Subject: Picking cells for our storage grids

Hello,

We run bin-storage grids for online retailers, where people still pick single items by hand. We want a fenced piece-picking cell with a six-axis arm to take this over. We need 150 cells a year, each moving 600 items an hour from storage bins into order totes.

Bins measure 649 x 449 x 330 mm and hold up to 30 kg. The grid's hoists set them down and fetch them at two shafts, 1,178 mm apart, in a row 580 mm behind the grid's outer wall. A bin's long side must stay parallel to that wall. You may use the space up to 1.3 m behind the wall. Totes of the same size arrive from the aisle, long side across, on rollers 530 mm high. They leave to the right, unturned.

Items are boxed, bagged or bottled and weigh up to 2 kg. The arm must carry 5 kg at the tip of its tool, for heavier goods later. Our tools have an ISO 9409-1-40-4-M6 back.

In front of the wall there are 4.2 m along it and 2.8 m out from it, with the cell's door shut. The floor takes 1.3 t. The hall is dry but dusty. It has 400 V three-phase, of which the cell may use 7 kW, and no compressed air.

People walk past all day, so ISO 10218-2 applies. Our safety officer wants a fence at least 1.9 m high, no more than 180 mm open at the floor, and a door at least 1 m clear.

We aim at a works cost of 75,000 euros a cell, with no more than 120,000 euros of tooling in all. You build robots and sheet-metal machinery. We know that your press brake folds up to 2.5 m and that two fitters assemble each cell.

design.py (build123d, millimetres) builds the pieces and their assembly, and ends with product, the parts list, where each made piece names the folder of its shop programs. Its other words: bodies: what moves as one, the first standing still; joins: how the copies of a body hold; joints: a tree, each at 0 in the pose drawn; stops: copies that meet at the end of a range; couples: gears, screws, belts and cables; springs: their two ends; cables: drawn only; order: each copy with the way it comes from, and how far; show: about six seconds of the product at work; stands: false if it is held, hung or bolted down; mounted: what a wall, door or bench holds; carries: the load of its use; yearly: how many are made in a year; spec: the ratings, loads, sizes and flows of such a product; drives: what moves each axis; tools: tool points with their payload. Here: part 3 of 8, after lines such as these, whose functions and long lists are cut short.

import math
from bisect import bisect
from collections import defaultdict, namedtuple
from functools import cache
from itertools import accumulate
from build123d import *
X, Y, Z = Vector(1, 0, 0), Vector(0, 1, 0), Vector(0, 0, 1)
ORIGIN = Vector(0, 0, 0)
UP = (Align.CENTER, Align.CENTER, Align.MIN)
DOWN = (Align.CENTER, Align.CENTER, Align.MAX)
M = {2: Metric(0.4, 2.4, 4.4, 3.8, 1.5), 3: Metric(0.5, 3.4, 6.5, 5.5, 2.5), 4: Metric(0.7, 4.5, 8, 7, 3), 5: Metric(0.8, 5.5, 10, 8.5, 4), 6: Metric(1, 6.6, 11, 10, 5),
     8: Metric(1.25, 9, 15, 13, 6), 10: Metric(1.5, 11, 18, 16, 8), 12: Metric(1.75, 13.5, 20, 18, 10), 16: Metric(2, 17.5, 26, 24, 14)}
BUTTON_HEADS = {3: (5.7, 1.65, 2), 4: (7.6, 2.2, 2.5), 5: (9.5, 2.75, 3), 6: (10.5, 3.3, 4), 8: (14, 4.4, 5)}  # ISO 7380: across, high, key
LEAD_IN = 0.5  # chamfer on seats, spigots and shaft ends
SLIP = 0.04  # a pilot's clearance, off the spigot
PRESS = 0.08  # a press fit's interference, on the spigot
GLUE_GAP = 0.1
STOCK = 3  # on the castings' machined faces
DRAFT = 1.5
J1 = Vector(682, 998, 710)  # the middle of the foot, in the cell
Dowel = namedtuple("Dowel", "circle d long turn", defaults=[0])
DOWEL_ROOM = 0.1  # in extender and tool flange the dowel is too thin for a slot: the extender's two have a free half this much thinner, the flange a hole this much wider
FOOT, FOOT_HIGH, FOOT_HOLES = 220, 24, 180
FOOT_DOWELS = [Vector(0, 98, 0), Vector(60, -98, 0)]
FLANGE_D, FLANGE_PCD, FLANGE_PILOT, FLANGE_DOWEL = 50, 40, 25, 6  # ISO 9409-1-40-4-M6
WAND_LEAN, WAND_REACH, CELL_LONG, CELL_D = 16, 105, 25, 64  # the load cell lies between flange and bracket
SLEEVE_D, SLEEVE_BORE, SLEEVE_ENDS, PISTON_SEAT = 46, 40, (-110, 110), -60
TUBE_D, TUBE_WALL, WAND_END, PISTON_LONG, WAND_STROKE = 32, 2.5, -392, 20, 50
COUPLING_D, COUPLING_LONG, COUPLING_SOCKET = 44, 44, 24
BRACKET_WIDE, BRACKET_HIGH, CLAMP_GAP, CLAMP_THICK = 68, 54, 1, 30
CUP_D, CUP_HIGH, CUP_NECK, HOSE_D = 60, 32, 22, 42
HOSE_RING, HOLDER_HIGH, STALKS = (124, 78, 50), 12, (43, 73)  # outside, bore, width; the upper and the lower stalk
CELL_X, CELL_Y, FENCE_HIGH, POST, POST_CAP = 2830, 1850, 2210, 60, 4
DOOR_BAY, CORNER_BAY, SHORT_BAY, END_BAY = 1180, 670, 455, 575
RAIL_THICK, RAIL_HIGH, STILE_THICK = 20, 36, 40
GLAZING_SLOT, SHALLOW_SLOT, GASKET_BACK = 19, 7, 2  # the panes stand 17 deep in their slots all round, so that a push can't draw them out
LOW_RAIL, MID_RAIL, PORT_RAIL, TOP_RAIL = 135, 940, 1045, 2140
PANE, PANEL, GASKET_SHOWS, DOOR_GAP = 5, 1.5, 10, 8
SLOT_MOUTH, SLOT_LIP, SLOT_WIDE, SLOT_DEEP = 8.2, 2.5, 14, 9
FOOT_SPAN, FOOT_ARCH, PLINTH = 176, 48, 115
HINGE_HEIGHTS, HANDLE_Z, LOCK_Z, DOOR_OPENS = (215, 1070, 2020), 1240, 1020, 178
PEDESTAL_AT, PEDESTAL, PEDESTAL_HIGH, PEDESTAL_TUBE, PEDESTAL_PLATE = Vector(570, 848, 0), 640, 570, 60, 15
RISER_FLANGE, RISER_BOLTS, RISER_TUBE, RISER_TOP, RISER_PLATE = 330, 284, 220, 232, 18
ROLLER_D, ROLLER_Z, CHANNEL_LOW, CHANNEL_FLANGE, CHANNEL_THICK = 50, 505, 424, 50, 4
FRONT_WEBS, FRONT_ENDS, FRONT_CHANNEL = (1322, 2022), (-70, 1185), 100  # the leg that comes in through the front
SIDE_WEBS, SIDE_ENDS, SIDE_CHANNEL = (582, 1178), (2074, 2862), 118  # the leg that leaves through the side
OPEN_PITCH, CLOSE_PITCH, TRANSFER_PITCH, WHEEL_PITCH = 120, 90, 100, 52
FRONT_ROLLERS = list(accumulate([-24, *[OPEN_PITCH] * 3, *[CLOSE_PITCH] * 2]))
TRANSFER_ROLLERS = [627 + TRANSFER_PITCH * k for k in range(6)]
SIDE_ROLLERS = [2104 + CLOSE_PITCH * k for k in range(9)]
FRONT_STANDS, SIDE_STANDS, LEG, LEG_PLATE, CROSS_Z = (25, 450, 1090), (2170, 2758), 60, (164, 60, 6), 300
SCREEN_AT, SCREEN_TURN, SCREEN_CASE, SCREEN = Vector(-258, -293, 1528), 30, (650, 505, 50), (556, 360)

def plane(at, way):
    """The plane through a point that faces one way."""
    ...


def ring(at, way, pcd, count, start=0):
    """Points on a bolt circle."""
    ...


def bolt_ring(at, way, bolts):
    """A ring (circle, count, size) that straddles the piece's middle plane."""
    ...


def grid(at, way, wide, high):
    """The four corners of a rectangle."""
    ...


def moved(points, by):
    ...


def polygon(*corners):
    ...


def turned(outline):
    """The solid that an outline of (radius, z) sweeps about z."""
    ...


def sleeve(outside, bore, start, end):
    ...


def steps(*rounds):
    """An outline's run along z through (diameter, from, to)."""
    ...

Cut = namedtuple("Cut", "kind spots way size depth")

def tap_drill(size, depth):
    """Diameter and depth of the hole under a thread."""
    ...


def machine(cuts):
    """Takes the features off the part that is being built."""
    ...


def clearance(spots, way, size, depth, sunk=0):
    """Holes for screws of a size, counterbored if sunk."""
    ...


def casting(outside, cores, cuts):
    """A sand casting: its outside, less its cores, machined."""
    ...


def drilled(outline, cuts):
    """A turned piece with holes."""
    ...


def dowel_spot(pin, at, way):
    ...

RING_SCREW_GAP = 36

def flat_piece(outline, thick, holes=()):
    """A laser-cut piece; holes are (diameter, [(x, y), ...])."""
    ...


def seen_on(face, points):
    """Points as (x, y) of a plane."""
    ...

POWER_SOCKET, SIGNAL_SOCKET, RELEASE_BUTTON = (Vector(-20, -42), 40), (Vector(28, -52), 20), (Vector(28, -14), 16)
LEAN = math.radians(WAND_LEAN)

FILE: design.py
CELL_BOLTS, CELL_PILOT, CELL_SUNK = (30, 4, 5), 14, 17
# The bracket's z runs out along the twist axis from the load cell, its x up
BRACKET_LONG, BRACKET_LUG, BRACKET_HOLLOW = WAND_REACH - CELL_LONG, 17, 42  # the hollow lies behind the sleeve
WAND_AXIS = Plane((0, 0, BRACKET_LONG), x_dir=(math.sin(LEAN), 0, math.cos(LEAN)), z_dir=(math.cos(LEAN), 0, -math.sin(LEAN)))
CLAMP_SCREWS = grid(ORIGIN, X, SLEEVE_D + 10, 34)  # about the wand's axis
BRACKET_SCREWS = bolt_ring(ORIGIN, Z, CELL_BOLTS)
VACUUM_SENSOR_SCREWS = [Vector(-BRACKET_HIGH / 2, side * 22, 28) for side in (-1, 1)]
STROKE_SENSOR_SCREWS = [Vector(CLAMP_THICK, 0, side * 12) for side in (-1, 1)]
BRACKET_CUTS = [*clearance(BRACKET_SCREWS, -Z, 5, BRACKET_LUG), Cut("pocket", [Z * (BRACKET_LONG + 10)], Z, BRACKET_HOLLOW, BRACKET_LONG + 10 - BRACKET_LUG), Cut("tap", VACUUM_SENSOR_SCREWS, -X, 3, 8)]
SADDLE_CUTS = [Cut("face", [WAND_AXIS.from_local_coords((-CLAMP_GAP, 0, 0))], WAND_AXIS.x_dir, (90, 90), 22), Cut("tap", [WAND_AXIS.from_local_coords(p - X * CLAMP_GAP) for p in CLAMP_SCREWS], WAND_AXIS.x_dir, 5, 12)]


def make_tool_bracket():
    with BuildPart() as bracket:
        with BuildSketch():
            RectangleRounded(BRACKET_HIGH, BRACKET_WIDE, 4)
        extrude(amount=BRACKET_LONG + 10)
        Cylinder((CELL_PILOT - SLIP) / 2, 3, align=DOWN)
        machine(BRACKET_CUTS + SADDLE_CUTS)
        with Locations(WAND_AXIS):
            Cylinder(SLEEVE_D / 2, 120, mode=Mode.SUBTRACT)
    return bracket.part


CLAMP_HIGH, CLAMP_LUG = 54, 16
CLAMP_CUTS = [*clearance(moved(CLAMP_SCREWS, X * CLAMP_THICK), X, 5, CLAMP_THICK), Cut("face", [Vector(CLAMP_LUG, side * 30, 0) for side in (-1, 1)], X, (15, CLAMP_HIGH + 2), CLAMP_THICK), Cut("tap", STROKE_SENSOR_SCREWS, X, 3, 9)]


def make_wand_clamp():
    with BuildPart() as clamp:
        with Locations((CLAMP_GAP, 0, 0)):
            Box(CLAMP_THICK - CLAMP_GAP, BRACKET_WIDE, CLAMP_HIGH, align=(Align.MIN, Align.CENTER, Align.CENTER))
        Cylinder(SLEEVE_D / 2, CLAMP_HIGH, mode=Mode.SUBTRACT)
        machine(CLAMP_CUTS)
    return clamp.part


BUSH = (36, TUBE_D + 0.3, 40)  # its seat, its bore, which clears the tube as drawn and anodised, and its length
BUSH_OUTSIDE = [(BUSH[0] / 2 - LEAD_IN, BUSH[2]), *steps((BUSH[0] + PRESS, BUSH[2] - 1, 0))]
BUSH_INSIDE = [(BUSH[1] / 2 + LEAD_IN, BUSH[2]), *steps((BUSH[1], BUSH[2] - LEAD_IN, 0))]
SLEEVE_OUTSIDE = [(SLEEVE_D / 2 - LEAD_IN, SLEEVE_ENDS[1]), *steps((SLEEVE_D, SLEEVE_ENDS[1] - LEAD_IN, SLEEVE_ENDS[0] + 2)), (SLEEVE_D / 2 - 2, SLEEVE_ENDS[0])]
SLEEVE_INSIDE = [*steps((SLEEVE_BORE, SLEEVE_ENDS[1], PISTON_SEAT), (TUBE_D + 2, PISTON_SEAT, SLEEVE_ENDS[0] + BUSH[2]), (BUSH[0], SLEEVE_ENDS[0] + BUSH[2], SLEEVE_ENDS[0] + LEAD_IN)), (BUSH[0] / 2 + LEAD_IN, SLEEVE_ENDS[0])]
PISTON_TOP = PISTON_SEAT + PISTON_LONG
# The spring presses with 35 N to 70 N; full vacuum draws the tube in with 26 N
WAND_SPRING = dict(wire=2.5, outer=38, active_coils=11, free_length=200, fitted_length=SLEEVE_ENDS[1] - PISTON_TOP)
PISTON_HALF = 8  # two halves, with the stroke sensor's magnet between them
PISTON_OUTSIDE = [(SLEEVE_BORE / 2 - 0.6, PISTON_HALF), *steps((SLEEVE_BORE - 0.2, PISTON_HALF - 0.5, 0.5)), (SLEEVE_BORE / 2 - 0.6, 0)]
COLLAR_LONG, COLLAR_D = 14, SLEEVE_D - 4
COLLAR_Z, TUBE_END = SLEEVE_ENDS[0] - WAND_STROKE - COLLAR_LONG, WAND_END + COUPLING_LONG - COUPLING_SOCKET
COLLAR_OUTSIDE = [(COLLAR_D / 2 - 1, COLLAR_LONG), *steps((COLLAR_D, COLLAR_LONG - 1, 4)), (TUBE_D / 2 + 2, 0)]
# Three dog-point screws: one runs in the tube's keyway and keeps it from turning, two hold collar and coupling in its dimples.
# With those out, the tube lifts from the sleeve for cleaning
DOG_SCREW, DOG, DOG_TIP, KEYWAY = (6, 8), (3.9, 1.5), TUBE_D / 2 - 1.2, (4.1, 1.5)  # size and length; across and long; its tip's radius; wide and deep
KEY_Z, COLLAR_SCREW, COUPLING_SCREW = PISTON_SEAT - 5, 8.5, COUPLING_LONG - COUPLING_SOCKET / 2
DOG_HEIGHTS = (KEY_Z, COLLAR_Z + COLLAR_SCREW, WAND_END + COUPLING_SCREW)
TUBE_CUTS = [Cut("slot", [Vector(0, TUBE_D / 2, KEY_Z - WAND_STROKE / 2)], Y, (KEYWAY[0], WAND_STROKE + 2), KEYWAY[1]),
             Cut("pocket", [Vector(0, TUBE_D / 2, z) for z in DOG_HEIGHTS[1:]], Y, KEYWAY[0], TUBE_D / 2 - DOG_TIP)]
SLEEVE_TAP, COLLAR_TAP, COUPLING_TAP = [Cut("tap", [Vector(0, d / 2, z)], Y, DOG_SCREW[0], 9) for d, z in ((SLEEVE_D, KEY_Z), (COLLAR_D, COLLAR_SCREW), (COUPLING_D, COUPLING_SCREW))]
# The cup changer: a ring magnet in the coupling holds the steel adapter with 100 N, and a dowel clocks it. The arm parks the adapter in a fork of the rack
# and pulls away. The z = 0 of both is the face between them; the cup snaps over the adapter's barb
MAGNET, CHANGER_DOWEL = (32, 22, 5), Dowel(38, 3, 8, 180)
ADAPTER_PLUG, ADAPTER_BORE, ADAPTER_COLLAR, ADAPTER_NECK, ADAPTER_LONG, ADAPTER_BARB = (20, 14), 16, 4, 14, 26, 4  # the plug: across, long
FORK_GROOVE, FORK_FLATS, ADAPTER_RIM = (28, 6), 22, 34  # across, wide; across its flats; the rim under it
BARB_HIGH, CUP_STRETCH = 1.5, 0.5
COUPLING_OUTSIDE = [(COUPLING_D / 2 - 3, COUPLING_LONG), *steps((COUPLING_D, COUPLING_LONG - 3, 0))]
COUPLING_INSIDE = [(TUBE_D / 2 + LEAD_IN, COUPLING_LONG), *steps((TUBE_D + GLUE_GAP, COUPLING_LONG - LEAD_IN, COUPLING_LONG - COUPLING_SOCKET), (ADAPTER_PLUG[0] + 0.2, COUPLING_LONG - COUPLING_SOCKET, MAGNET[2] + 1)),
                   (MAGNET[1] / 2, MAGNET[2]), *steps((MAGNET[0] + GLUE_GAP, MAGNET[2], 0))]
COUPLING_CUTS = [Cut("seat", [dowel_spot(CHANGER_DOWEL, ORIGIN, Z)], -Z, CHANGER_DOWEL.d, CHANGER_DOWEL.long - 2), COUPLING_TAP]
ADAPTER_OUTSIDE = [(ADAPTER_PLUG[0] / 2 - 1, ADAPTER_PLUG[1]), *steps((ADAPTER_PLUG[0], ADAPTER_PLUG[1] - 4, 0), (COUPLING_D, 0, -ADAPTER_COLLAR), (FORK_GROOVE[0], -ADAPTER_COLLAR, -ADAPTER_COLLAR - FORK_GROOVE[1]),
                                                                      (ADAPTER_RIM, -ADAPTER_COLLAR - FORK_GROOVE[1], -ADAPTER_NECK), (CUP_NECK, -ADAPTER_NECK, ADAPTER_BARB - ADAPTER_LONG)),
                   (CUP_NECK / 2 + BARB_HIGH, ADAPTER_BARB - ADAPTER_LONG), (CUP_NECK / 2 + BARB_HIGH, ADAPTER_BARB - 0.5 - ADAPTER_LONG), (CUP_NECK / 2 - 1, -ADAPTER_LONG)]
ADAPTER_INSIDE = steps((ADAPTER_BORE, -ADAPTER_LONG, ADAPTER_PLUG[1]))
ADAPTER_FLATS = [Cut("face", [Vector(0, side * FORK_FLATS / 2, -ADAPTER_COLLAR - FORK_GROOVE[1] / 2)], Y * side, (FORK_GROOVE[0], FORK_GROOVE[1] - 0.4), 4) for side in (-1, 1)]
ADAPTER_PIN_HOLE = Cut("drill", [dowel_spot(CHANGER_DOWEL, ORIGIN, Z)], Z, CHANGER_DOWEL.d + 0.3, ADAPTER_COLLAR + 1)


def make_wand_sleeve():
    return drilled(SLEEVE_OUTSIDE + SLEEVE_INSIDE[::-1], [SLEEVE_TAP])


def make_wand_tube(cuts=TUBE_CUTS):
    return drilled(steps((TUBE_D, TUBE_END, PISTON_TOP), (TUBE_D - 2 * TUBE_WALL, PISTON_TOP, TUBE_END)), cuts)


def make_cup_coupling():
    return drilled(COUPLING_OUTSIDE + COUPLING_INSIDE[::-1], COUPLING_CUTS)


def set_screw(size, long, point):
    """Its tip is at z = 0; point is its outline from there up to the thread."""
    with BuildPart() as part:
        add(turned([(0, 0), *point, (size / 2, long), (0, long)]))
        with BuildSketch(Plane.XY.offset(long)):
            RegularPolygon(size / 4, 6, major_radius=False)
        extrude(amount=-size / 2, mode=Mode.SUBTRACT)
    return part.part


def make_dog_screw():
    return set_screw(*DOG_SCREW, [*steps((DOG[0], 0, DOG[1])), (DOG_SCREW[0] / 2, DOG[1] + 0.6)])


def make_wand_piston():
    return turned(PISTON_OUTSIDE + steps((TUBE_D + GLUE_GAP, 0, PISTON_HALF)))


def make_piston_magnet():
    return sleeve(SLEEVE_BORE - 1, TUBE_D + GLUE_GAP, 0, PISTON_LONG - 2 * PISTON_HALF)


def make_wand_bush():
    return turned(BUSH_OUTSIDE + BUSH_INSIDE[::-1])

def make_stop_collar():
    return drilled(COLLAR_OUTSIDE + steps((TUBE_D + GLUE_GAP, 0, COLLAR_LONG)), [COLLAR_TAP])


def make_wand_spring():
    return sleeve(WAND_SPRING["outer"], WAND_SPRING["outer"] - 2 * WAND_SPRING["wire"], 0, WAND_SPRING["fitted_length"])


def make_cup_adapter():
    return drilled(ADAPTER_OUTSIDE + ADAPTER_INSIDE, [*ADAPTER_FLATS, ADAPTER_PIN_HOLE])


def make_suction_cup():
    """One fold of bellows; in the adapter's coordinates. At 0.3 bar it lifts 74 N, nearly four times an item of 2 kg."""
    top, neck, lip, end = -ADAPTER_NECK, CUP_NECK / 2, CUP_D / 2, -ADAPTER_NECK - CUP_HIGH
    return turned([(neck - CUP_STRETCH, top), (neck + 6, top), (neck + 6, top - 8), (lip - 5, top - 15), (lip - 5, top - 17), (lip - 11, top - 22), (lip, end + 1), (lip, end), (lip - 2, end), (lip - 14, top - 22), (lip - 8, top - 16),
                   (neck + BARB_HIGH, top - 12), (neck + BARB_HIGH, ADAPTER_BARB - ADAPTER_LONG), (neck - CUP_STRETCH, ADAPTER_BARB - ADAPTER_LONG)])


SWIVEL_TOP, SWIVEL_BEND, SWIVEL_TURN, SWIVEL_NOSE = 160, 55, 42, 26
SWIVEL_END = Pos(-SWIVEL_BEND, 0, SWIVEL_TOP) * Rot(0, -SWIVEL_TURN, 0) * Pos(SWIVEL_BEND, 0, 0)  # its z is the way of the hose
# A tube leads the vacuum from the swivel's gauge port to the sensor, with a push-in fitting at each end
GAUGE_TUBE, GAUGE_BEND, GAUGE_BACK, PUSH_IN = (4, 2.5), 14, 56, (10, 8)  # outside, bore; its bends; how far it stands off the wand's middle; the fittings: across, deep
GAUGE_PORT, SENSOR_PORT = Vector(0, -SLEEVE_D / 2 - 13, SLEEVE_ENDS[1] + 7), Vector(-36, 0, 13)


def make_hose_swivel():
    """A turning elbow whose socket clamps on the sleeve. Its nose is drawn with the hose's cuff on it, which the clip squeezes."""
    top, d, bore = SLEEVE_ENDS[1], SLEEVE_D, TUBE_D - 2 * TUBE_WALL
    with BuildPart() as swivel:
        add(turned(steps((d + 4, top - 20, top + 14), (d - 4, top + 14, top + 22), (d + 4, top + 22, SWIVEL_TOP - 6), (d, SWIVEL_TOP - 6, SWIVEL_TOP), (bore, SWIVEL_TOP, top), (d, top, top - 20))))
        with BuildSketch(Plane.XY.offset(SWIVEL_TOP)):
            Circle(d / 2)
            Circle(bore / 2, mode=Mode.SUBTRACT)
        revolve(axis=Axis((-SWIVEL_BEND, 0, SWIVEL_TOP), -Y), revolution_arc=SWIVEL_TURN)
        add(SWIVEL_END * sleeve(d, bore, 0, SWIVEL_NOSE))
        with Locations(plane(GAUGE_PORT, -Y)):
            Cylinder(PUSH_IN[0] / 2, 13, align=DOWN)
        machine([Cut("pocket", [GAUGE_PORT], -Y, GAUGE_TUBE[0], PUSH_IN[1]), Cut("pocket", [GAUGE_PORT], -Y, GAUGE_TUBE[1], -GAUGE_PORT.Y)])
    return swivel.part


def make_hose_clip():
    with BuildPart() as clip:
        add(sleeve(SLEEVE_D + 2, SLEEVE_D, 0, 12))
        with Locations((SLEEVE_D / 2 + 4.5, 0, 6)):
            Box(8, 22, 12)
    return clip.part


LOAD_CELL_TAPS = Cut("pocket", bolt_ring(Z * CELL_LONG, Z, (CELL_BOLTS[0], 4)), Z, 5, 11)
LOAD_CELL_SCREWS = ring(Z * CELL_LONG, Z, FLANGE_PCD, 4)
LOAD_CELL_PIN = Cut("pocket", ring(ORIGIN, Z, FLANGE_PCD, 1, 45), -Z, FLANGE_DOWEL + SLIP, 6)


def make_load_cell():
    """Weighs the item; its back mates with ISO 9409-1-40-4-M6. Its own holes lie an eighth of a turn from the flange's."""
    outline = [(0, -4), *steps((FLANGE_PILOT - SLIP, -4, 0), (CELL_D, 0, 9), (CELL_D - 4, 9, 13), (CELL_D, 13, CELL_LONG), (CELL_PILOT, CELL_LONG, CELL_LONG - 4)), (0, CELL_LONG - 4)]
    return drilled(outline, [*clearance(LOAD_CELL_SCREWS, Z, 6, CELL_LONG, sunk=CELL_SUNK), LOAD_CELL_TAPS, LOAD_CELL_PIN])


def block(size, radius, cuts=(), at=(0, 0)):
    """A bought case that stands on z = 0, with rounded upright edges."""
    with BuildPart() as case:
        with BuildSketch(), Locations(at):
            RectangleRounded(size[0], size[1], radius)
        extrude(amount=size[2])
        machine(cuts)
    return case.part


SENSOR_LUG = 4


def make_vacuum_sensor():
    with BuildPart() as sensor:
        add(block((58, 44, 26), 8, clearance([Vector(side * 22, 0, 26) for side in (-1, 1)], Z, 3, 26, sunk=26 - SENSOR_LUG)))
        with Locations(plane(SENSOR_PORT, -X)):
            Cylinder(PUSH_IN[0] / 2, PUSH_IN[1], align=DOWN)
        machine([Cut("pocket", [SENSOR_PORT], -X, GAUGE_TUBE[0], PUSH_IN[1])])
    return sensor.part


def gauge_ends():
    """The floors of the two fittings, in the bracket's coordinates."""
    sensor = sum(VACUUM_SENSOR_SCREWS, Vector()) / 2 + Vector(-SENSOR_PORT.Z, -SENSOR_PORT.X, 0)
    return WAND_AXIS.from_local_coords(GAUGE_PORT) - Y * PUSH_IN[1], sensor - Y * PUSH_IN[1]


def make_gauge_tube():
    ends = gauge_ends()
    with BuildPart() as tube:
        with BuildLine() as way:
            FilletPolyline(ends[0], *[Vector(p.X, GAUGE_BACK, p.Z) for p in ends], ends[1], radius=GAUGE_BEND)
        with BuildSketch(plane(ends[0], Y)):
            Circle(GAUGE_TUBE[0] / 2)
            Circle(GAUGE_TUBE[1] / 2, mode=Mode.SUBTRACT)
        sweep(path=way.line)
    return tube.part


def make_stroke_sensor():
    return block((18, 135, 14), 4, clearance([Vector(0, p.Z, 14) for p in STROKE_SENSOR_SCREWS], Z, 3, 14, sunk=14 - SENSOR_LUG), at=(0, -40))


HOLDER_LUG, STALK_D, STALK_STUD, STALK_THREAD = 6.5, 24, 10, 20


def make_holder_base():
    """The foot of a swivelling hose holder."""
    return drilled([(0, 0), *steps((58, 0, HOLDER_HIGH), (16.2, HOLDER_HIGH, 6.1), (20.2, 6.1, 2.9)), (0, 2.9)],
                   clearance([Vector(side * RING_SCREW_GAP / 2, 0, HOLDER_HIGH) for side in (-1, 1)], Z, 5, HOLDER_HIGH, sunk=HOLDER_HIGH - HOLDER_LUG))


def holder_stalk(long):
    top = HOLDER_HIGH + long
    return turned([(0, 3), *steps((20, 3, 6), (16, 6, HOLDER_HIGH + 0.5), (STALK_D, HOLDER_HIGH + 0.5, top), (STALK_STUD, top, top + STALK_THREAD)), (0, top + STALK_THREAD)])


def make_hose_ring():
    """Stands on z = 0; the hose runs along x through its flared eye."""
    outside, bore, wide = HOSE_RING
    with BuildPart() as hoop:
        with BuildSketch(Plane.XY.offset(outside / 2)):
            with Locations((0, (outside + bore) / 4)):
                RectangleRounded(wide, (outside - bore) / 2, 10)
            with Locations((-11, outside / 2), (11, outside / 2)):
                Rectangle(2, 3, mode=Mode.SUBTRACT)
        revolve(axis=Axis((0, 0, outside / 2), X))
        with Locations((0, 0, -1)):
            Cylinder(9, 8, align=UP)
        machine([Cut("pocket", [-Z], -Z, STALK_STUD, STALK_THREAD + 1.5)])
    return hoop.part


# ---------------------------------------------------------------- standard parts
def screw(size, long, kind="ISO4762"):
    """Its origin is under the head."""
    with BuildPart() as part:
        tip = [(0, -long), (size * 0.4, -long), (size / 2, size * 0.1 - long)]
        if kind == "ISO7380":
            head, high, key = BUTTON_HEADS[size]
            top = [(size / 2, 0), (head / 2, 0), (head / 2, high * 0.15), (head * 0.45, high * 0.4), (head * 0.21, high)]
        else:
            head, high, key = M[size].head, size, M[size].key
            top = [(size / 2, 0), (head / 2, 0), (head / 2, high * 0.9), (head * 0.45, high)]
        add(turned([*tip, *top, (0, high)]))
        with BuildSketch(Plane.XY.offset(high)):
            RegularPolygon(key / 2 * (0.85 if kind == "ISO7380" else 1), 6, major_radius=False)
        extrude(amount=-high * 0.55, mode=Mode.SUBTRACT)
    return part.part


TAPPING_PILOT, TAPPING_CLEAR = 3.3, 4.8


def sheet_screw(long):
    return turned([(0, -long), (0.4, -long), (2.1, 3.36 - long), (2.1, 0), (4, 0), (4, 2), (2.6, 3.5), (0, 3.5)])


def nylon_nut(size):
    hexagon, high = {6: (5.2, 7), 8: (6.8, 9.2)}[size]
    with BuildPart() as part:
        with BuildSketch():
            RegularPolygon(M[size].head / 2, 6, major_radius=False)
        extrude(amount=hexagon)
        with Locations((0, 0, hexagon)):
            Cone(M[size].head * 0.47, M[size].head * 0.4, high - hexagon, align=UP)
        Cylinder(size / 2, high, align=UP, mode=Mode.SUBTRACT)
    return part.part


EARTH_STUD, EARTH_LUG = (6, 16), (1, 20)  # size and length; thickness and reach


def make_earth_stud():
    size, long = EARTH_STUD
    return turned([(0, 0), *steps((size, 0, long - 0.6)), (size * 0.4, long), (0, long)])


def make_earth_lug():
    """A ring terminal with its crimp barrel along x."""
    thick, reach = EARTH_LUG
    with BuildPart() as lug:
        add(sleeve(12, 6.4, 0, thick))
        with Locations((5, 0, 0)):
            Box(5, 5, thick, align=(Align.MIN, Align.CENTER, Align.MIN))
        with Locations((9, 0, 0)):
            Box(reach - 9, 5, 5, align=(Align.MIN, Align.CENTER, Align.MIN))
    return lug.part


WASHER_M8, WIDE_WASHER, MAST_WASHER = (16, 8.4, 1.6), (30, 10.5, 2.5), (17, 6.4, 3)  # outside, bore, thickness


def washer(outside, bore, thick):
    return sleeve(outside, bore, 0, thick)


def dowel(d, long):
    return turned([(0, 0), (d * 0.4, 0), *steps((d, d * 0.1, long - d * 0.1)), (d * 0.4, long), (0, long)])


def stepped_dowel(d, long):
    """Its lower half is pressed in; the thinner upper half only clocks the link."""
    free = d - DOWEL_ROOM
    return turned([(0, 0), (d * 0.4, 0), *steps((d, d * 0.1, long / 2), (free, long / 2, long - d * 0.1)), (free * 0.4, long), (0, long)])


# ---------------------------------------------------------------- stock shapes of the cell
def sawn(outline, long, cuts=()):
    """A length of a section, along z from 0."""
    with BuildPart() as part:
        extrude(outline, amount=long)
        machine(cuts)
    return part.part


def box_section(wide, high, wall):
    with BuildSketch() as outline:
        RectangleRounded(wide, high, 1.5 * wall)
        RectangleRounded(wide - 2 * wall, high - 2 * wall, 0.5 * wall, mode=Mode.SUBTRACT)
    return outline.sketch


@cache
def slotted_section(size, core, slots, skin=SLOT_LIP):
    """A square extrusion with a screw port, four webs, and on the sides named in degrees T-slots that go on as glazing slots."""
    wall = SLOT_LIP
    with BuildSketch() as outline:
        RectangleRounded(size, size, 3)
        Rectangle(size - 2 * skin, size - 2 * skin, mode=Mode.SUBTRACT)
        Circle(core / 2 + 3.2)
        for turn in (45, -45):
            Rectangle(size * 1.3, wall, rotation=turn)
        for turn in slots:
            with PolarLocations(size / 2, 1, turn):
                Rectangle(SLOT_DEEP + 2, SLOT_WIDE + 4, align=(Align.MAX, Align.CENTER))
                Rectangle(size / 2, SLOT_MOUTH + 4, align=(Align.MAX, Align.CENTER))
                Rectangle(GLAZING_SLOT, SLOT_MOUTH, align=(Align.MAX, Align.CENTER), mode=Mode.SUBTRACT)
            with PolarLocations(size / 2 - wall, 1, turn):
                Rectangle(SLOT_DEEP - wall, SLOT_WIDE, align=(Align.MAX, Align.CENTER), mode=Mode.SUBTRACT)
        Circle(core / 2, mode=Mode.SUBTRACT)
    return outline.sketch


def end_taps(long, size, depth):
    return [Cut("tap", [ORIGIN], -Z, size, depth), Cut("tap", [Z * long], Z, size, depth)]


# Sheet with parallel bends, which run along x. profile: the corners (y, z) of one face; the metal lies to its left.
Fold = namedtuple("Fold", "profile thick long")


def folded(fold, holes=(), windows=()):
    """holes: (diameter, points, way); windows: solids."""
    corners = [Vector(p) for p in fold.profile]
    ways = [(b - a).normalized() for a, b in zip(corners, corners[1:])]
    lefts = [Vector(-way.Y, way.X) for way in ways]
    others = [p + (a + b) * (fold.thick / (1 + a.dot(b))) for p, a, b in zip(corners, [lefts[0], *lefts], [*lefts, lefts[-1]])]
    with BuildPart() as part:
        with BuildSketch(Plane.YZ) as outline:
            Polygon(*[(p.X, p.Y) for p in corners + others[::-1]], align=None)
            for k in range(1, len(ways)):
                outer, inner = (corners[k], others[k]) if ways[k - 1].cross(ways[k]).Z > 0 else (others[k], corners[k])
                fillet(outline.vertices().sort_by_distance(inner)[0], fold.thick)
                fillet(outline.vertices().sort_by_distance(outer)[0], 2 * fold.thick)
        extrude(amount=fold.long / 2, both=True)
        machine([Cut("pocket", moved(spots, way * (fold.thick + 1)), way, d, 2 * fold.thick + 2) for d, spots, way in holes])
        for window in windows:
            add(window, mode=Mode.SUBTRACT)
    return part.part


def local(place, points):
    """Points of the cell, as a piece that stands at a place sees them."""
    return [place.to_local_coords(p) for p in points]


def make_central_connector():
    """An M8 screw in a profile's end, with its head in the next one's slot. A key reaches it through a hole in that profile, and draws the two together; z = 0 is the joint."""
    with BuildPart() as part:
        add(turned([(0, -16), *steps((8, -16, SLOT_LIP), (13, SLOT_LIP, SLOT_LIP + 4)), (0, SLOT_LIP + 4)]))
        with BuildSketch(Plane.XY.offset(SLOT_LIP + 4)):
            RegularPolygon(BUTTON_HEADS[8][2] / 2, 6, major_radius=False)
        extrude(amount=-3, mode=Mode.SUBTRACT)
    return part.part


# A fence rail's anchor: its shank lies in the rail's port and its hammer head in the post's slot. A cone-point screw, driven from inside the cell,
# bears on the far flank of the shank's seat and draws the rail against the post; z = 0 is the joint, and the seat looks along -y
ANCHOR_BORE, ANCHOR_LONG, ANCHOR_SCREW, ANCHOR_DRAW, CONE_SCREW, CONE_TIP = 7, 22, 14, 0.5, (5, 8), 1  # the screw's tip lies that far from the port's axis


def make_rail_anchor():
    with BuildPart() as part:
        with Locations((0, 0, SLOT_LIP)):
            Box(RAIL_WEB - 0.4, SLOT_WIDE - 0.6, 4, align=UP)
            Cylinder(ANCHOR_BORE / 2 - 0.1, ANCHOR_LONG + SLOT_LIP, align=DOWN)
        add(plane((0, ANCHOR_DRAW - CONE_TIP, ANCHOR_DRAW - ANCHOR_SCREW), -Y).location * turned([(0, 0), (0.5, 0), (4.5, 4), (0, 4)]), mode=Mode.SUBTRACT)
    return part.part


def make_cone_screw():
    size, long = CONE_SCREW
    return set_screw(size, long, [(0.5, 0), (size / 2, size / 2 - 0.5)])


def make_slot_nut():
    """M6; z = 0 is the profile's face, x runs along the slot."""
    with BuildPart() as part:
        with Locations((0, 0, -SLOT_LIP)):
            Box(20, SLOT_WIDE - 0.6, 5.5, align=DOWN)
        Cylinder(3, 20, mode=Mode.SUBTRACT)
    return part.part


# ---------------------------------------------------------------- fence
POST_LONG, POST_CORE = FENCE_HIGH - POST_CAP - PLINTH, tap_drill(12, 0)[0]
LINE_SLOTS, CORNER_SLOTS, DOOR_POST_WALL = (0, 180), (0, 90), 7.5
SCREEN_PIVOT = Vector(-POST / 2 - 50, -5, SCREEN_AT.Z)
POST_TAP = Cut("tap", [ORIGIN], -Z, 12, 30)
HINGE_SCREWS = [Vector(x, -POST / 2, z - PLINTH) for z in HINGE_HEIGHTS for x in (-14, 14)]
LOCK_SCREWS = [Vector(0, -POST / 2, LOCK_Z + z - PLINTH) for z in (-130, 130)]
PIVOT_SCREWS = [Vector(-POST / 2, 0, SCREEN_PIVOT.Z + z - PLINTH) for z in (-65, 65)]
ESCAPE_AT, ESCAPE, ESCAPE_LUG = Plane((20, POST / 2, 1300), x_dir=-X, z_dir=Y), (18, 110, 24), 6  # inside the latch post
ESCAPE_SCREWS = [Y * side * 44 for side in (-1, 1)]
HINGE_POST_CUTS = [POST_TAP, Cut("tap", HINGE_SCREWS, -Y, 5, DOOR_POST_WALL + 2)]
LATCH_POST_CUTS = [POST_TAP, Cut("tap", LOCK_SCREWS, -Y, 5, DOOR_POST_WALL + 3), Cut("tap", PIVOT_SCREWS, -X, 5, DOOR_POST_WALL + 3),
                   Cut("tap", [ESCAPE_AT.from_local_coords(p) - Z * PLINTH for p in ESCAPE_SCREWS], Y, 5, DOOR_POST_WALL + 2)]


def make_line_post():
    return sawn(slotted_section(POST, POST_CORE, LINE_SLOTS), POST_LONG, [POST_TAP])


def make_hinge_post():
    return sawn(slotted_section(POST, POST_CORE, LINE_SLOTS, DOOR_POST_WALL), POST_LONG, HINGE_POST_CUTS)


def make_corner_post():
    return sawn(slotted_section(POST, POST_CORE, CORNER_SLOTS), POST_LONG, [POST_TAP])


def make_latch_post():
    return sawn(slotted_section(POST, POST_CORE, CORNER_SLOTS, DOOR_POST_WALL), POST_LONG, LATCH_POST_CUTS)


RIBS = (3, 7, 11)  # down a cap's plug; they give as it is pressed in


def make_post_cap():
    with BuildPart() as cap:
        add(block((POST, POST, POST_CAP), 3))
        Cylinder(POST_CORE / 2 - 0.4, 14, align=DOWN)
        with Locations(*[(0, 0, -z) for z in RIBS]):
            Cylinder((POST_CORE + PRESS) / 2, 2, align=DOWN)
    return cap.part


# A foot spans its own x, with an anchor sunk in each toe, so that the post bears a push from either side
FOOT_SCREW, FOOT_ANCHORS = Z * 40, [Vector(side * (FOOT_SPAN / 2 - 17), 0, 14) for side in (-1, 1)]
FOOT_CUTS = [Cut("face", [ORIGIN], -Z, (FOOT_SPAN + 8, POST + 12), STOCK + 1), Cut("pocket", [Z * 20], -Z, M[12].sink, FOOT_SCREW.Z - 20), Cut("drill", [FOOT_SCREW], -Z, M[12].clear, PLINTH - FOOT_SCREW.Z + STOCK + 1),
             Cut("face", [Z * PLINTH], Z, (POST + 12, POST + 8), STOCK + 1), Cut("pocket", moved(FOOT_ANCHORS, Z * 22), Z, 18, 22), Cut("drill", FOOT_ANCHORS, Z, M[8].clear, FOOT_ANCHORS[0].Z + 1)]


@cache
def post_foot_casting():
    """A plinth on two toes, and the core of the arch between them; parted under the soles."""
    toe, side = FOOT_SPAN / 2, POST / 2 + 1

    def prism(half, wide):
        with BuildPart() as part:
            extrude(Plane.XZ * polygon(*half, *[(-x, z) for x, z in half[::-1]]), amount=wide, both=True)
            with BuildSketch(Plane.XY.offset(-2)):
                Rectangle(FOOT_SPAN + 20, wide)
            extrude(amount=PLINTH + 4, taper=DRAFT, mode=Mode.INTERSECT)
        return part.part

    return prism([(toe, -2), (toe - 0.5, 17), (side + 2, FOOT_ARCH), (side, PLINTH + 2)], POST + 8), [prism([(toe - 32, -2), (side - 6, 28)], POST + 60)]


def make_post_foot():
    return casting(*post_foot_casting(), FOOT_CUTS)


RAIL_WEB = RAIL_HIGH - GLAZING_SLOT - SHALLOW_SLOT
RAIL_PORT, STILE_WALL, STILE_SPINE, LEAF_X, HANDLE_X = (SHALLOW_SLOT - GLAZING_SLOT) / 2, 7, 5, -6, 11


@cache
def rail_section():
    """High along x, with the glazing slot in that edge, a shallow slot in the other, and a screw port in the web between them."""
    with BuildSketch() as outline:
        RectangleRounded(RAIL_HIGH, RAIL_THICK, 1.5)
        for side, deep in ((1, GLAZING_SLOT), (-1, SHALLOW_SLOT)):
            with Locations((side * RAIL_HIGH / 2, 0)):
                Rectangle(2 * deep, SLOT_MOUTH, mode=Mode.SUBTRACT)
        with Locations((RAIL_PORT, 0)):
            Circle(tap_drill(6, 0)[0] / 2, mode=Mode.SUBTRACT)
    return outline.sketch


@cache
def stile_section():
    """The door's stile: a glazing slot toward -x between two hollows, and a third hollow behind it. It bears the lock's 1000 N with 70 MPa"""
    half, floor, inside = RAIL_HIGH / 2, GLAZING_SLOT - RAIL_HIGH / 2, STILE_THICK - 2 * STILE_WALL
    with BuildSketch() as outline:
        RectangleRounded(RAIL_HIGH, STILE_THICK, 3)
        Rectangle(RAIL_HIGH - 2 * SLOT_LIP, inside, mode=Mode.SUBTRACT)
        with Locations((floor, 0)):
            Rectangle(STILE_SPINE, inside, align=(Align.MIN, Align.CENTER))
        with Locations((-half, 0)):
            Rectangle(GLAZING_SLOT, SLOT_MOUTH + 2 * SLOT_LIP, align=(Align.MIN, Align.CENTER))
            Rectangle(GLAZING_SLOT, SLOT_MOUTH, align=(Align.MIN, Align.CENTER), mode=Mode.SUBTRACT)
    return outline.sketch


# The clear width of each kind of bay; the door's lies between its stiles
BAYS = {"Long": DOOR_BAY - POST, "Inlet": CELL_X - DOOR_BAY - CORNER_BAY - POST, "Corner": CORNER_BAY - POST, "Short": SHORT_BAY - POST, "Outlet": CELL_Y - SHORT_BAY - END_BAY - POST,
        "End": END_BAY - POST, "Port": CELL_X - END_BAY - POST, "Door": DOOR_BAY - POST - 2 * DOOR_GAP - 2 * RAIL_HIGH}


def rail_cuts(bay):
    """The door's rails are tapped for the stiles' screws; the others take an anchor at each end."""
    long = BAYS[bay]
    if bay == "Door":
        return [cut._replace(spots=moved(cut.spots, X * RAIL_PORT)) for cut in end_taps(long, 6, 22)]
    return [Cut("drill", [Vector(RAIL_PORT, 0, 0)], -Z, ANCHOR_BORE, ANCHOR_LONG + 2), Cut("drill", [Vector(RAIL_PORT, 0, long)], Z, ANCHOR_BORE, ANCHOR_LONG + 2),
            Cut("tap", [Vector(RAIL_PORT, -RAIL_THICK / 2, z) for z in (ANCHOR_SCREW, long - ANCHOR_SCREW)], -Y, CONE_SCREW[0], RAIL_THICK / 2 - 1)]


def make_rail(bay):
    return sawn(rail_section(), BAYS[bay], rail_cuts(bay))


def opening(bay, upper):
    """Width, foot and head of the hole that a pane or a panel fills."""
    low, high = (PORT_RAIL if bay == "Port" else MID_RAIL, TOP_RAIL) if upper else (LOW_RAIL, MID_RAIL)
    return BAYS[bay], low + RAIL_HIGH / 2, high - RAIL_HIGH / 2


def slots_round(bay, upper):
    """Width and height to the floors of an opening's slots, and how far their middle lies under the opening's. A panel's head stands in the shallow slot."""
    wide, low, high = opening(bay, upper)
    head = GLAZING_SLOT if upper else SHALLOW_SLOT
    return wide + 2 * GLAZING_SLOT, high - low + GLAZING_SLOT + head, (GLAZING_SLOT - head) / 2


def infill(bay, upper, thick):
    wide, high, _ = slots_round(bay, upper)
    with BuildPart() as part:
        Box(wide - 2 * GASKET_BACK, high - 2 * GASKET_BACK, thick)
    return part.part


def make_pane(bay):
    return infill(bay, True, PANE)


def make_panel(bay):
    return infill(bay, False, PANEL)


def gasket(bay, upper, thick, shows):
    """A rubber channel round an infill, which fills the slots."""
    (wide, low, high), (*outside, sunk) = opening(bay, upper), slots_round(bay, upper)
    with BuildPart() as part:
        Box(*outside, SLOT_MOUTH)
        with Locations((0, sunk)):
            Box(wide - 2 * shows, high - low - 2 * shows, SLOT_MOUTH, mode=Mode.SUBTRACT)
        add(infill(bay, upper, thick), mode=Mode.SUBTRACT)
    return part.part


def make_pane_gasket(bay):
    return gasket(bay, True, PANE, GASKET_SHOWS)


def make_panel_gasket(bay):
    return gasket(bay, False, PANEL, 0)


STILE_LOW = LOW_RAIL - RAIL_HIGH / 2
STILE_LONG = TOP_RAIL + RAIL_HIGH / 2 - STILE_LOW
STILE_X = (POST / 2 + DOOR_GAP + RAIL_HIGH / 2, DOOR_BAY - POST / 2 - DOOR_GAP - RAIL_HIGH / 2)
STILE_SCREWS = [Vector(RAIL_HIGH / 2, 0, z - STILE_LOW) for z in (LOW_RAIL + RAIL_PORT, MID_RAIL + RAIL_PORT, TOP_RAIL - RAIL_PORT)]
STILE_SUNK = RAIL_HIGH - GLAZING_SLOT - STILE_SPINE + 1
STILE_HOLES = clearance(STILE_SCREWS, X, 6, RAIL_HIGH - GLAZING_SLOT, sunk=STILE_SUNK)
LEAF_SCREWS = [Vector(LEAF_X, -STILE_THICK / 2, z + side * 10 - STILE_LOW) for z in HINGE_HEIGHTS for side in (-1, 1)]
HANDLE_SCREWS = [Vector(HANDLE_X, STILE_THICK / 2, HANDLE_Z + side * 60 - STILE_LOW) for side in (-1, 1)]
HINGE_STILE_CUTS = [*STILE_HOLES, Cut("tap", LEAF_SCREWS, -Y, 5, STILE_WALL + 2)]
LATCH_STILE_CUTS = [*STILE_HOLES, *clearance(HANDLE_SCREWS, Y, 5, STILE_THICK)]


def make_hinge_stile():
    return sawn(stile_section(), STILE_LONG, HINGE_STILE_CUTS)


def make_latch_stile():
    return sawn(stile_section(), STILE_LONG, LATCH_STILE_CUTS)


def sector(radius, start, end, low, high):
    with BuildPart() as part:
        with BuildSketch(Plane.XZ.rotated((0, 0, start))):
            Polygon((0, low), (radius, low), (radius, high), (0, high), align=None)
        revolve(axis=Axis.Z, revolution_arc=end - start)
    return part.part


def knuckles(radius, high, swing=None):
    """The fixed and the moving half of a bought pivot about z; a lug may keep it between swing[0] and swing[1]."""
    fixed = turned([(0, -high / 2), *steps((2 * radius, -high / 2, -high / 4), (radius, -high / 4, high / 4), (2 * radius, high / 4, high / 2)), (0, high / 2)])
    moving = sleeve(2 * radius, radius + 0.2, -high / 4, high / 4 - 0.2)
    if swing is None:
        return fixed, moving
    return fixed + sector(radius, 190, 230, high / 8, high / 4), moving - sector(radius + 1, 190 - swing[1], 230 - swing[0], high / 8 - 0.2, high / 4)


DOOR_PIVOT = Vector(DOOR_BAY - POST / 2 - DOOR_GAP / 2, -POST / 2 - 14, 0)
HINGE_HIGH, HINGE_PLATE = 44, 4


def make_post_leaf():
    """The fixed half of a door hinge, about its pin."""
    post = DOOR_BAY - DOOR_PIVOT.X
    with BuildPart() as leaf:
        add(knuckles(8, HINGE_HIGH)[0])
        with Locations((post - 2, 14 - HINGE_PLATE / 2, 0)):
            Box(POST + 2, HINGE_PLATE, HINGE_HIGH)
        with Locations((5, 7, HINGE_HIGH * 3 / 8), (5, 7, -HINGE_HIGH * 3 / 8)):
            Box(6, 10, HINGE_HIGH / 4)
        machine(clearance([Vector(post + p.X, 14 - HINGE_PLATE, 0) for p in HINGE_SCREWS[:2]], -Y, 5, HINGE_PLATE))
    return leaf.part


def make_door_leaf():
    stile, face = STILE_X[1] - DOOR_PIVOT.X, -STILE_THICK / 2 - DOOR_PIVOT.Y
    with BuildPart() as leaf:
        add(knuckles(8, HINGE_HIGH)[1])
        with Locations((stile, face - HINGE_PLATE / 2, 0)):
            Box(RAIL_HIGH, HINGE_PLATE, HINGE_HIGH)
        with Locations((-6.5, face / 2, 0)):
            Box(4, face, 10)
        machine(clearance([Vector(stile + LEAF_X, face - HINGE_PLATE, side * 10) for side in (-1, 1)], -Y, 5, HINGE_PLATE))
    return leaf.part


HANDLE_TAPS, LOCK, LOCK_LUG = Cut("pocket", [Vector(0, side * 60, 0) for side in (-1, 1)], -Z, 5, 12), (40, 300, 32), 6


def make_door_handle():
    """A bow on z = 0, with the armature that the guard lock's magnet holds."""
    with BuildPart() as handle:
        with BuildSketch(Plane.YZ):
            with Locations((0, 20)):
                RectangleRounded(138, 80, 16)
                RectangleRounded(102, 52, 8, mode=Mode.SUBTRACT)
            Rectangle(140, 30, align=(Align.CENTER, Align.MAX), mode=Mode.SUBTRACT)
        extrude(amount=11, both=True)
        with Locations((-26, -90, (POST - STILE_THICK) / 2 + LOCK[2])):
            Box(74, 70, 6, align=UP)
        machine([HANDLE_TAPS])
    return handle.part


def make_guard_lock():
    """With three request buttons."""
    with BuildPart() as lock:
        add(block(LOCK, 6, clearance([Vector(0, side * 130, LOCK[2]) for side in (-1, 1)], Z, 5, LOCK[2], sunk=LOCK[2] - LOCK_LUG)))
        with Locations((0, -20, LOCK[2])), GridLocations(0, 45, 1, 3):
            Cylinder(11, 6, align=UP)
    return lock.part


def make_escape_button():
    """Breaks the current of the lock's magnet, so that nobody is shut in."""
    with BuildPart() as button:
        add(block(ESCAPE, 4, clearance(moved(ESCAPE_SCREWS, Z * ESCAPE[2]), Z, 5, ESCAPE[2], sunk=ESCAPE[2] - ESCAPE_LUG)))
        with Locations((0, 0, ESCAPE[2])):
            Cylinder(8, 8, align=UP)
    return button.part


# A light curtain watches each conveyor opening from the posts' slots; the conveyor is blanked out,
# and while a tote breaks both muting beams the curtain is muted up to the tote's height
CURTAIN, CURTAIN_Z, CURTAIN_LUG, CURTAIN_BEAM = (18, 780, 13), 528, 4, POST / 2 - 9
CURTAIN_SCREWS = [Y * side * (CURTAIN[1] / 2 - 12) for side in (-1, 1)]


def make_light_curtain():
    """Its x looks out of the cell, its z across the opening."""
    with BuildPart() as curtain:
        add(block(CURTAIN, 2, at=(CURTAIN_BEAM, 0)))
        with Locations(*moved(CURTAIN_SCREWS, X * 4)):
            Box(26, 24, CURTAIN_LUG, align=UP)
        with Locations((CURTAIN_BEAM, 0, CURTAIN[2])):
            Box(8, CURTAIN[1] - 50, 2, mode=Mode.SUBTRACT)
        machine(clearance(CURTAIN_SCREWS, -Z, 6, CURTAIN_LUG))
    return curtain.part


# ---------------------------------------------------------------- pedestal
PEDESTAL_FOOT, PEDESTAL_WALL, RISER_WALL = (130, 10), 4, 8
PEDESTAL_LEG = PEDESTAL_HIGH - PEDESTAL_PLATE - PEDESTAL_FOOT[1]
PEDESTAL_SPAN = PEDESTAL - PEDESTAL_TUBE - 10  # between the legs' middles
PEDESTAL_RAILS = (150, PEDESTAL_HIGH - PEDESTAL_PLATE - PEDESTAL_TUBE / 2)
PANEL_SCREW_GAP = 400
PEDESTAL_RAIL_CUTS = [Cut("tap", [Vector(PEDESTAL_TUBE / 2, 0, (PEDESTAL_SPAN - PEDESTAL_TUBE + side * PANEL_SCREW_GAP) / 2) for side in (-1, 1)], X, 4, 6)]
RISER_AT, RISER_WAY = Vector(J1.X, J1.Y, PEDESTAL_HIGH), 160  # the riser is open into the pedestal
# A cleat on the pedestal takes the pull off the arm's two plugs
ARM_LEADS, CLEAT, CLEAT_LUG, CLEAT_AT = ((16, POWER_SOCKET), (9, SIGNAL_SOCKET)), (24, 104, 24), 13, Vector(320, J1.Y, PEDESTAL_HIGH)
CLEAT_SCREWS = [Y * side * 43 for side in (-1, 1)]
PEDESTAL_TOP_CUTS = [Cut("tap", moved(spots, Z * (PEDESTAL_PLATE - PEDESTAL_HIGH) - PEDESTAL_AT), Z, size, PEDESTAL_PLATE + 4)
                     for size, spots in ((12, grid(RISER_AT, Z, RISER_BOLTS, RISER_BOLTS)), (6, moved(CLEAT_SCREWS, CLEAT_AT)))]
RISER_LONG = J1.Z - PEDESTAL_HIGH - PEDESTAL_PLATE - RISER_PLATE
RISER_TOP_CUTS = [Cut("face", [Z * RISER_PLATE], Z, (RISER_TOP + 8, RISER_TOP + 8), STOCK), Cut("tap", grid(Z * RISER_PLATE, Z, FOOT_HOLES, FOOT_HOLES), Z, 16, RISER_PLATE + 4), Cut("seat", moved(FOOT_DOWELS, Z * RISER_PLATE), Z, 10, 10)]
PEDESTAL_ANCHORS = [Vector(48, -5), Vector(-5, 48)]


def make_pedestal_leg():
    return sawn(box_section(PEDESTAL_TUBE, PEDESTAL_TUBE, PEDESTAL_WALL), PEDESTAL_LEG)


def make_pedestal_rail():
    return sawn(box_section(PEDESTAL_TUBE, PEDESTAL_TUBE, PEDESTAL_WALL), PEDESTAL_SPAN - PEDESTAL_TUBE, PEDESTAL_RAIL_CUTS)


def make_pedestal_foot():
    """The leg stands at its origin."""
    return flat_piece(Pos(10, 10) * RectangleRounded(PEDESTAL_FOOT[0] - 10, PEDESTAL_FOOT[0] - 10, 8), PEDESTAL_FOOT[1], [(M[12].clear, PEDESTAL_ANCHORS), (12, [ORIGIN])])


def machined(part, cuts):
    with BuildPart() as done:
        add(part)
        machine(cuts)
    return done.part


def make_pedestal_top(cuts=PEDESTAL_TOP_CUTS):
    return machined(flat_piece(RectangleRounded(PEDESTAL, PEDESTAL, 10), PEDESTAL_PLATE, [(RISER_WAY, seen_on(Plane(PEDESTAL_AT), [RISER_AT]))]), cuts)


def make_pedestal_panel():
    """With a finger notch in its top edge."""
    high, notch = PEDESTAL_RAILS[1] - PEDESTAL_RAILS[0], 100
    with BuildSketch() as outline:
        RectangleRounded(PEDESTAL_SPAN - PEDESTAL_TUBE - 16, high + 24, 6)
        with Locations((0, high / 2)):
            SlotCenterToCenter(notch / 2, notch, rotation=90, mode=Mode.SUBTRACT)
    return flat_piece(outline.sketch, 2, [(M[5].clear, grid(ORIGIN, Z, PANEL_SCREW_GAP, high))])


def make_cable_cleat():
    return block(CLEAT, 4, [*clearance(moved(CLEAT_SCREWS, Z * CLEAT[2]), Z, 6, CLEAT[2], sunk=CLEAT[2] - CLEAT_LUG),
                            *[Cut("pocket", [Vector(CLEAT[0] / 2, -at.X, d / 2 + 1)], X, d, CLEAT[0]) for d, (at, _) in ARM_LEADS],
                            *[Cut("face", [Vector(0, -at.X, 0)], Z, (CLEAT[0], d * 0.7), d / 2) for d, (at, _) in ARM_LEADS]])


# Two floor ducts cover the cables where a technician walks: one behind the door, one along the port. Each runs along its own x and is notched
# where cables come and go: from, to, height, and the side or sides. The notches are low or short, so that a step of 800 N over one gives under 60 MPa.
# Pairs of lugs take the floor anchors
Duct = namedtuple("Duct", "at way long lugs notches")
DUCT, DUCT_WALL, DUCT_X, DUCT_Y, DUCT_START, DUCT_LUG = (62, 40), 2, 130, 1273, 270, (30, 16)
LOW_NOTCH, CROSSING = 13, 10  # the arm's two cables cross this high, over the others, each through an arch of its own
ARCHES = [(J1.Y - at.X - DUCT_START - d / 2 - 3, J1.Y - at.X - DUCT_START + d / 2 + 3, CROSSING + d + 3, [1, -1]) for d, (at, _) in ARM_LEADS]
DOOR_DUCT = Duct(Vector(DUCT_X, DUCT_START, 0), Y, DUCT_Y - DUCT[0] / 2 - DUCT_START, (200, 820), [(24, 114, LOW_NOTCH, [1]), (662, 680, LOW_NOTCH, [1]), (700, 748, LOW_NOTCH, [1]), *ARCHES])
PORT_DUCT = Duct(Vector(DUCT_X - DUCT[0] / 2, DUCT_Y, 0), X, 2500, (250, 1000, 1650, 2300),
                 [(start, end, LOW_NOTCH, [side]) for start, end, side in ((-10, DUCT[0] + 20, -1), (1225, 1260, -1), (1540, 1580, 1), (1770, 1820, 1), (1865, 1920, -1))])

def floor_duct(duct):
    (wide, high), (lug_long, lug_out) = DUCT, DUCT_LUG
    with BuildPart() as part:
        with BuildSketch(Plane.YZ) as outline:
            Rectangle(wide, high, align=(Align.CENTER, Align.MIN))
            fillet(outline.vertices().group_by(Axis.Y)[-1], DUCT_WALL)
            Rectangle(wide - 2 * DUCT_WALL, high - DUCT_WALL, align=(Align.CENTER, Align.MIN), mode=Mode.SUBTRACT)
        extrude(amount=duct.long)
        for start, end, top, sides in duct.notches:
            for side in sides:
                with BuildSketch(Plane.XZ), Locations(((start + end) / 2, 0)):
                    RectangleRounded(end - start, 2 * top, 6)
                extrude(amount=wide, dir=Y * side, mode=Mode.SUBTRACT)
        with BuildSketch(), Locations(*[(x, side * (wide + lug_out) / 2) for x in duct.lugs for side in (-1, 1)]):
            Rectangle(lug_long, lug_out)
            Circle(M[6].clear / 2, mode=Mode.SUBTRACT)
        extrude(amount=DUCT_WALL)
    return part.part


def make_riser_flange():
    return flat_piece(RectangleRounded(RISER_FLANGE, RISER_FLANGE, 20), PEDESTAL_PLATE, [(M[12].clear + 1.5, grid(ORIGIN, Z, RISER_BOLTS, RISER_BOLTS)), (RISER_WAY, [ORIGIN])])


def make_riser_tube():
    return sawn(box_section(RISER_TUBE, RISER_TUBE, RISER_WALL), RISER_LONG)


def riser_top_blank():
    """With stock for the face under the arm, which is milled flat after welding."""
    return flat_piece(RectangleRounded(RISER_TOP, RISER_TOP, 16), RISER_PLATE + 2, [(120, [ORIGIN])])


def make_riser_top():
    return machined(riser_top_blank(), RISER_TOP_CUTS)


# ---------------------------------------------------------------- conveyors
LEG_LONG, LEG_BOLTS, LEG_OUT = CHANNEL_LOW - 2 * LEG_PLATE[2], 124, 29  # LEG_OUT: from the web's inner face to the leg's middle
DECK_Y, DECK_THICK = (TRANSFER_ROLLERS[0] - 50, FRONT_ENDS[1] - 8), 2
LEG_WALL, TIE_TUBE = 3, (70, 40, 3)
DECK_SCREWS, DECK_LIP = [TRANSFER_ROLLERS[0] - 30, 1100, 1132], 30
# Two muting beams see a tote at each curtain: crossed through the inlet's, so that they meet inside the cell, and one behind the other before the outlet's
INLET_BEAMS, OUTLET_BEAMS, MUTING_EYE, MUTING_BEAM = (-57, 40), (2780, 2640), (20, 22, 46), 34
Leg = namedtuple("Leg", "webs ends high rollers stands deck beams")
FRONT_LEG = Leg(FRONT_WEBS, FRONT_ENDS, FRONT_CHANNEL, FRONT_ROLLERS + TRANSFER_ROLLERS, FRONT_STANDS, DECK_SCREWS, INLET_BEAMS)
SIDE_LEG = Leg(SIDE_WEBS, SIDE_ENDS, SIDE_CHANNEL, SIDE_ROLLERS, SIDE_STANDS, [], OUTLET_BEAMS)


def channel_fold(leg):
    """Its web's inner face is y = 0. It is the same above and below, so that it serves on either side."""
    return Fold([(CHANNEL_FLANGE, leg.high / 2), (0, leg.high / 2), (0, -leg.high / 2), (CHANNEL_FLANGE, -leg.high / 2)], CHANNEL_THICK, leg.ends[1] - leg.ends[0])


def channel_cuts(leg):
    """Two rows for the rollers' screws; in both flanges, holes for the legs and threads for the deck and the muting beams."""
    middle = sum(leg.ends) / 2
    flange = lambda places, side: [Vector(x - middle, LEG_OUT, side * leg.high / 2) for x in places]
    rows = [Vector(x - middle, 0, side * (ROLLER_Z - CHANNEL_LOW - leg.high / 2)) for x in leg.rollers for side in (-1, 1)]
    bolts = [x + end * LEG_BOLTS / 2 for x in leg.stands for end in (-1, 1)]
    return [*clearance(rows, -Y, 8, CHANNEL_THICK), *[hole for side in (-1, 1) for hole in clearance(flange(bolts, side), Z * side, 8, CHANNEL_THICK)],
            *[Cut("tap", flange([*leg.deck, *leg.beams], side), Z * side, 4, CHANNEL_THICK + 3) for side in (-1, 1)]]


def channel(leg):
    return machined(folded(channel_fold(leg)), channel_cuts(leg))


def make_front_channel():
    return channel(FRONT_LEG)


def make_side_channel():
    return channel(SIDE_LEG)


def make_conveyor_leg():
    return sawn(box_section(LEG, LEG, LEG_WALL), LEG_LONG)


def make_leg_plate():
    """Foot and head of a leg."""
    return flat_piece(RectangleRounded(LEG_PLATE[0], LEG_PLATE[1] + 8, 5), LEG_PLATE[2], [(M[8].clear, [(side * LEG_BOLTS / 2, 0) for side in (-1, 1)]), (10, [ORIGIN])])


def tie_long(leg):
    return leg.webs[1] - leg.webs[0] + 2 * LEG_OUT - LEG


def make_front_tie():
    return sawn(box_section(*TIE_TUBE), tie_long(FRONT_LEG))


def make_side_tie():
    return sawn(box_section(*TIE_TUBE), tie_long(SIDE_LEG))


AXLE_D, GROOVE_D, GROOVES, ROLLER_BELT = 14, 43, (14, 26), 8


def span(leg):
    return leg.webs[1] - leg.webs[0]


def axle_taps(leg):
    return [Cut("pocket", [ORIGIN], -Z, 8, 18), Cut("pocket", [Z * span(leg)], Z, 8, 18)]


def roller_axle(leg, motor=0):
    long = span(leg)
    middle = [(AXLE_D, 20, long - 320), (motor, long - 320, long - 40), (AXLE_D, long - 40, long - 20)] if motor else [(AXLE_D, 20, long - 20)]
    return drilled([(0, 0), *steps((AXLE_D, 0, 10), (AXLE_D + 8, 10, 20), *middle, (AXLE_D + 8, long - 20, long - 10), (AXLE_D, long - 10, long)), (0, long)], axle_taps(leg))


def roller_ends(long, bore):
    return steps((AXLE_D + 0.2, long - 5, long - 9.9), (AXLE_D + 8.2, long - 9.9, long - 34), (bore, long - 34, 40), (AXLE_D + 8.2, 40, 9.9), (AXLE_D + 0.2, 9.9, 5))


def roller_shell(leg):
    """A 50 x 1.5 tube with a head for two belts."""
    long, (a, b) = span(leg), GROOVES
    wide = ROLLER_BELT / 2 + 0.5
    return turned(steps((ROLLER_D - 2, 5, a - wide), (GROOVE_D, a - wide, a + wide), (ROLLER_D - 2, a + wide, b - wide), (GROOVE_D, b - wide, b + wide), (ROLLER_D, b + wide, long - 5)) + roller_ends(long, ROLLER_D - 3))


WHEELS, WHEEL_WIDE = 12, 28


def wheel_places():
    return [span(FRONT_LEG) / 2 + (k - (WHEELS - 1) / 2) * WHEEL_PITCH for k in range(WHEELS)]


def transfer_shell(hand):
    """A motor roller with wheels whose barrels lie at 45 degrees: all turning one way carry the tote along, against each other across."""
    long = span(FRONT_LEG)
    with BuildPart() as wheel:
        add(turned([(15, -WHEEL_WIDE / 2), (ROLLER_D / 2 - 4, -WHEEL_WIDE / 2), (ROLLER_D / 2, -5), (ROLLER_D / 2, 5), (ROLLER_D / 2 - 4, WHEEL_WIDE / 2), (15, WHEEL_WIDE / 2)]))
        with PolarLocations(ROLLER_D / 2, 4, 45):
            Box(10, 4, 44, rotation=(hand * 45, 0, 0), mode=Mode.SUBTRACT)
    with BuildPart() as shell:
        add(turned(steps((32, 5, long - 5)) + roller_ends(long, 28)))
        add([Pos(0, 0, z) * wheel.part for z in wheel_places()])
    return shell.part
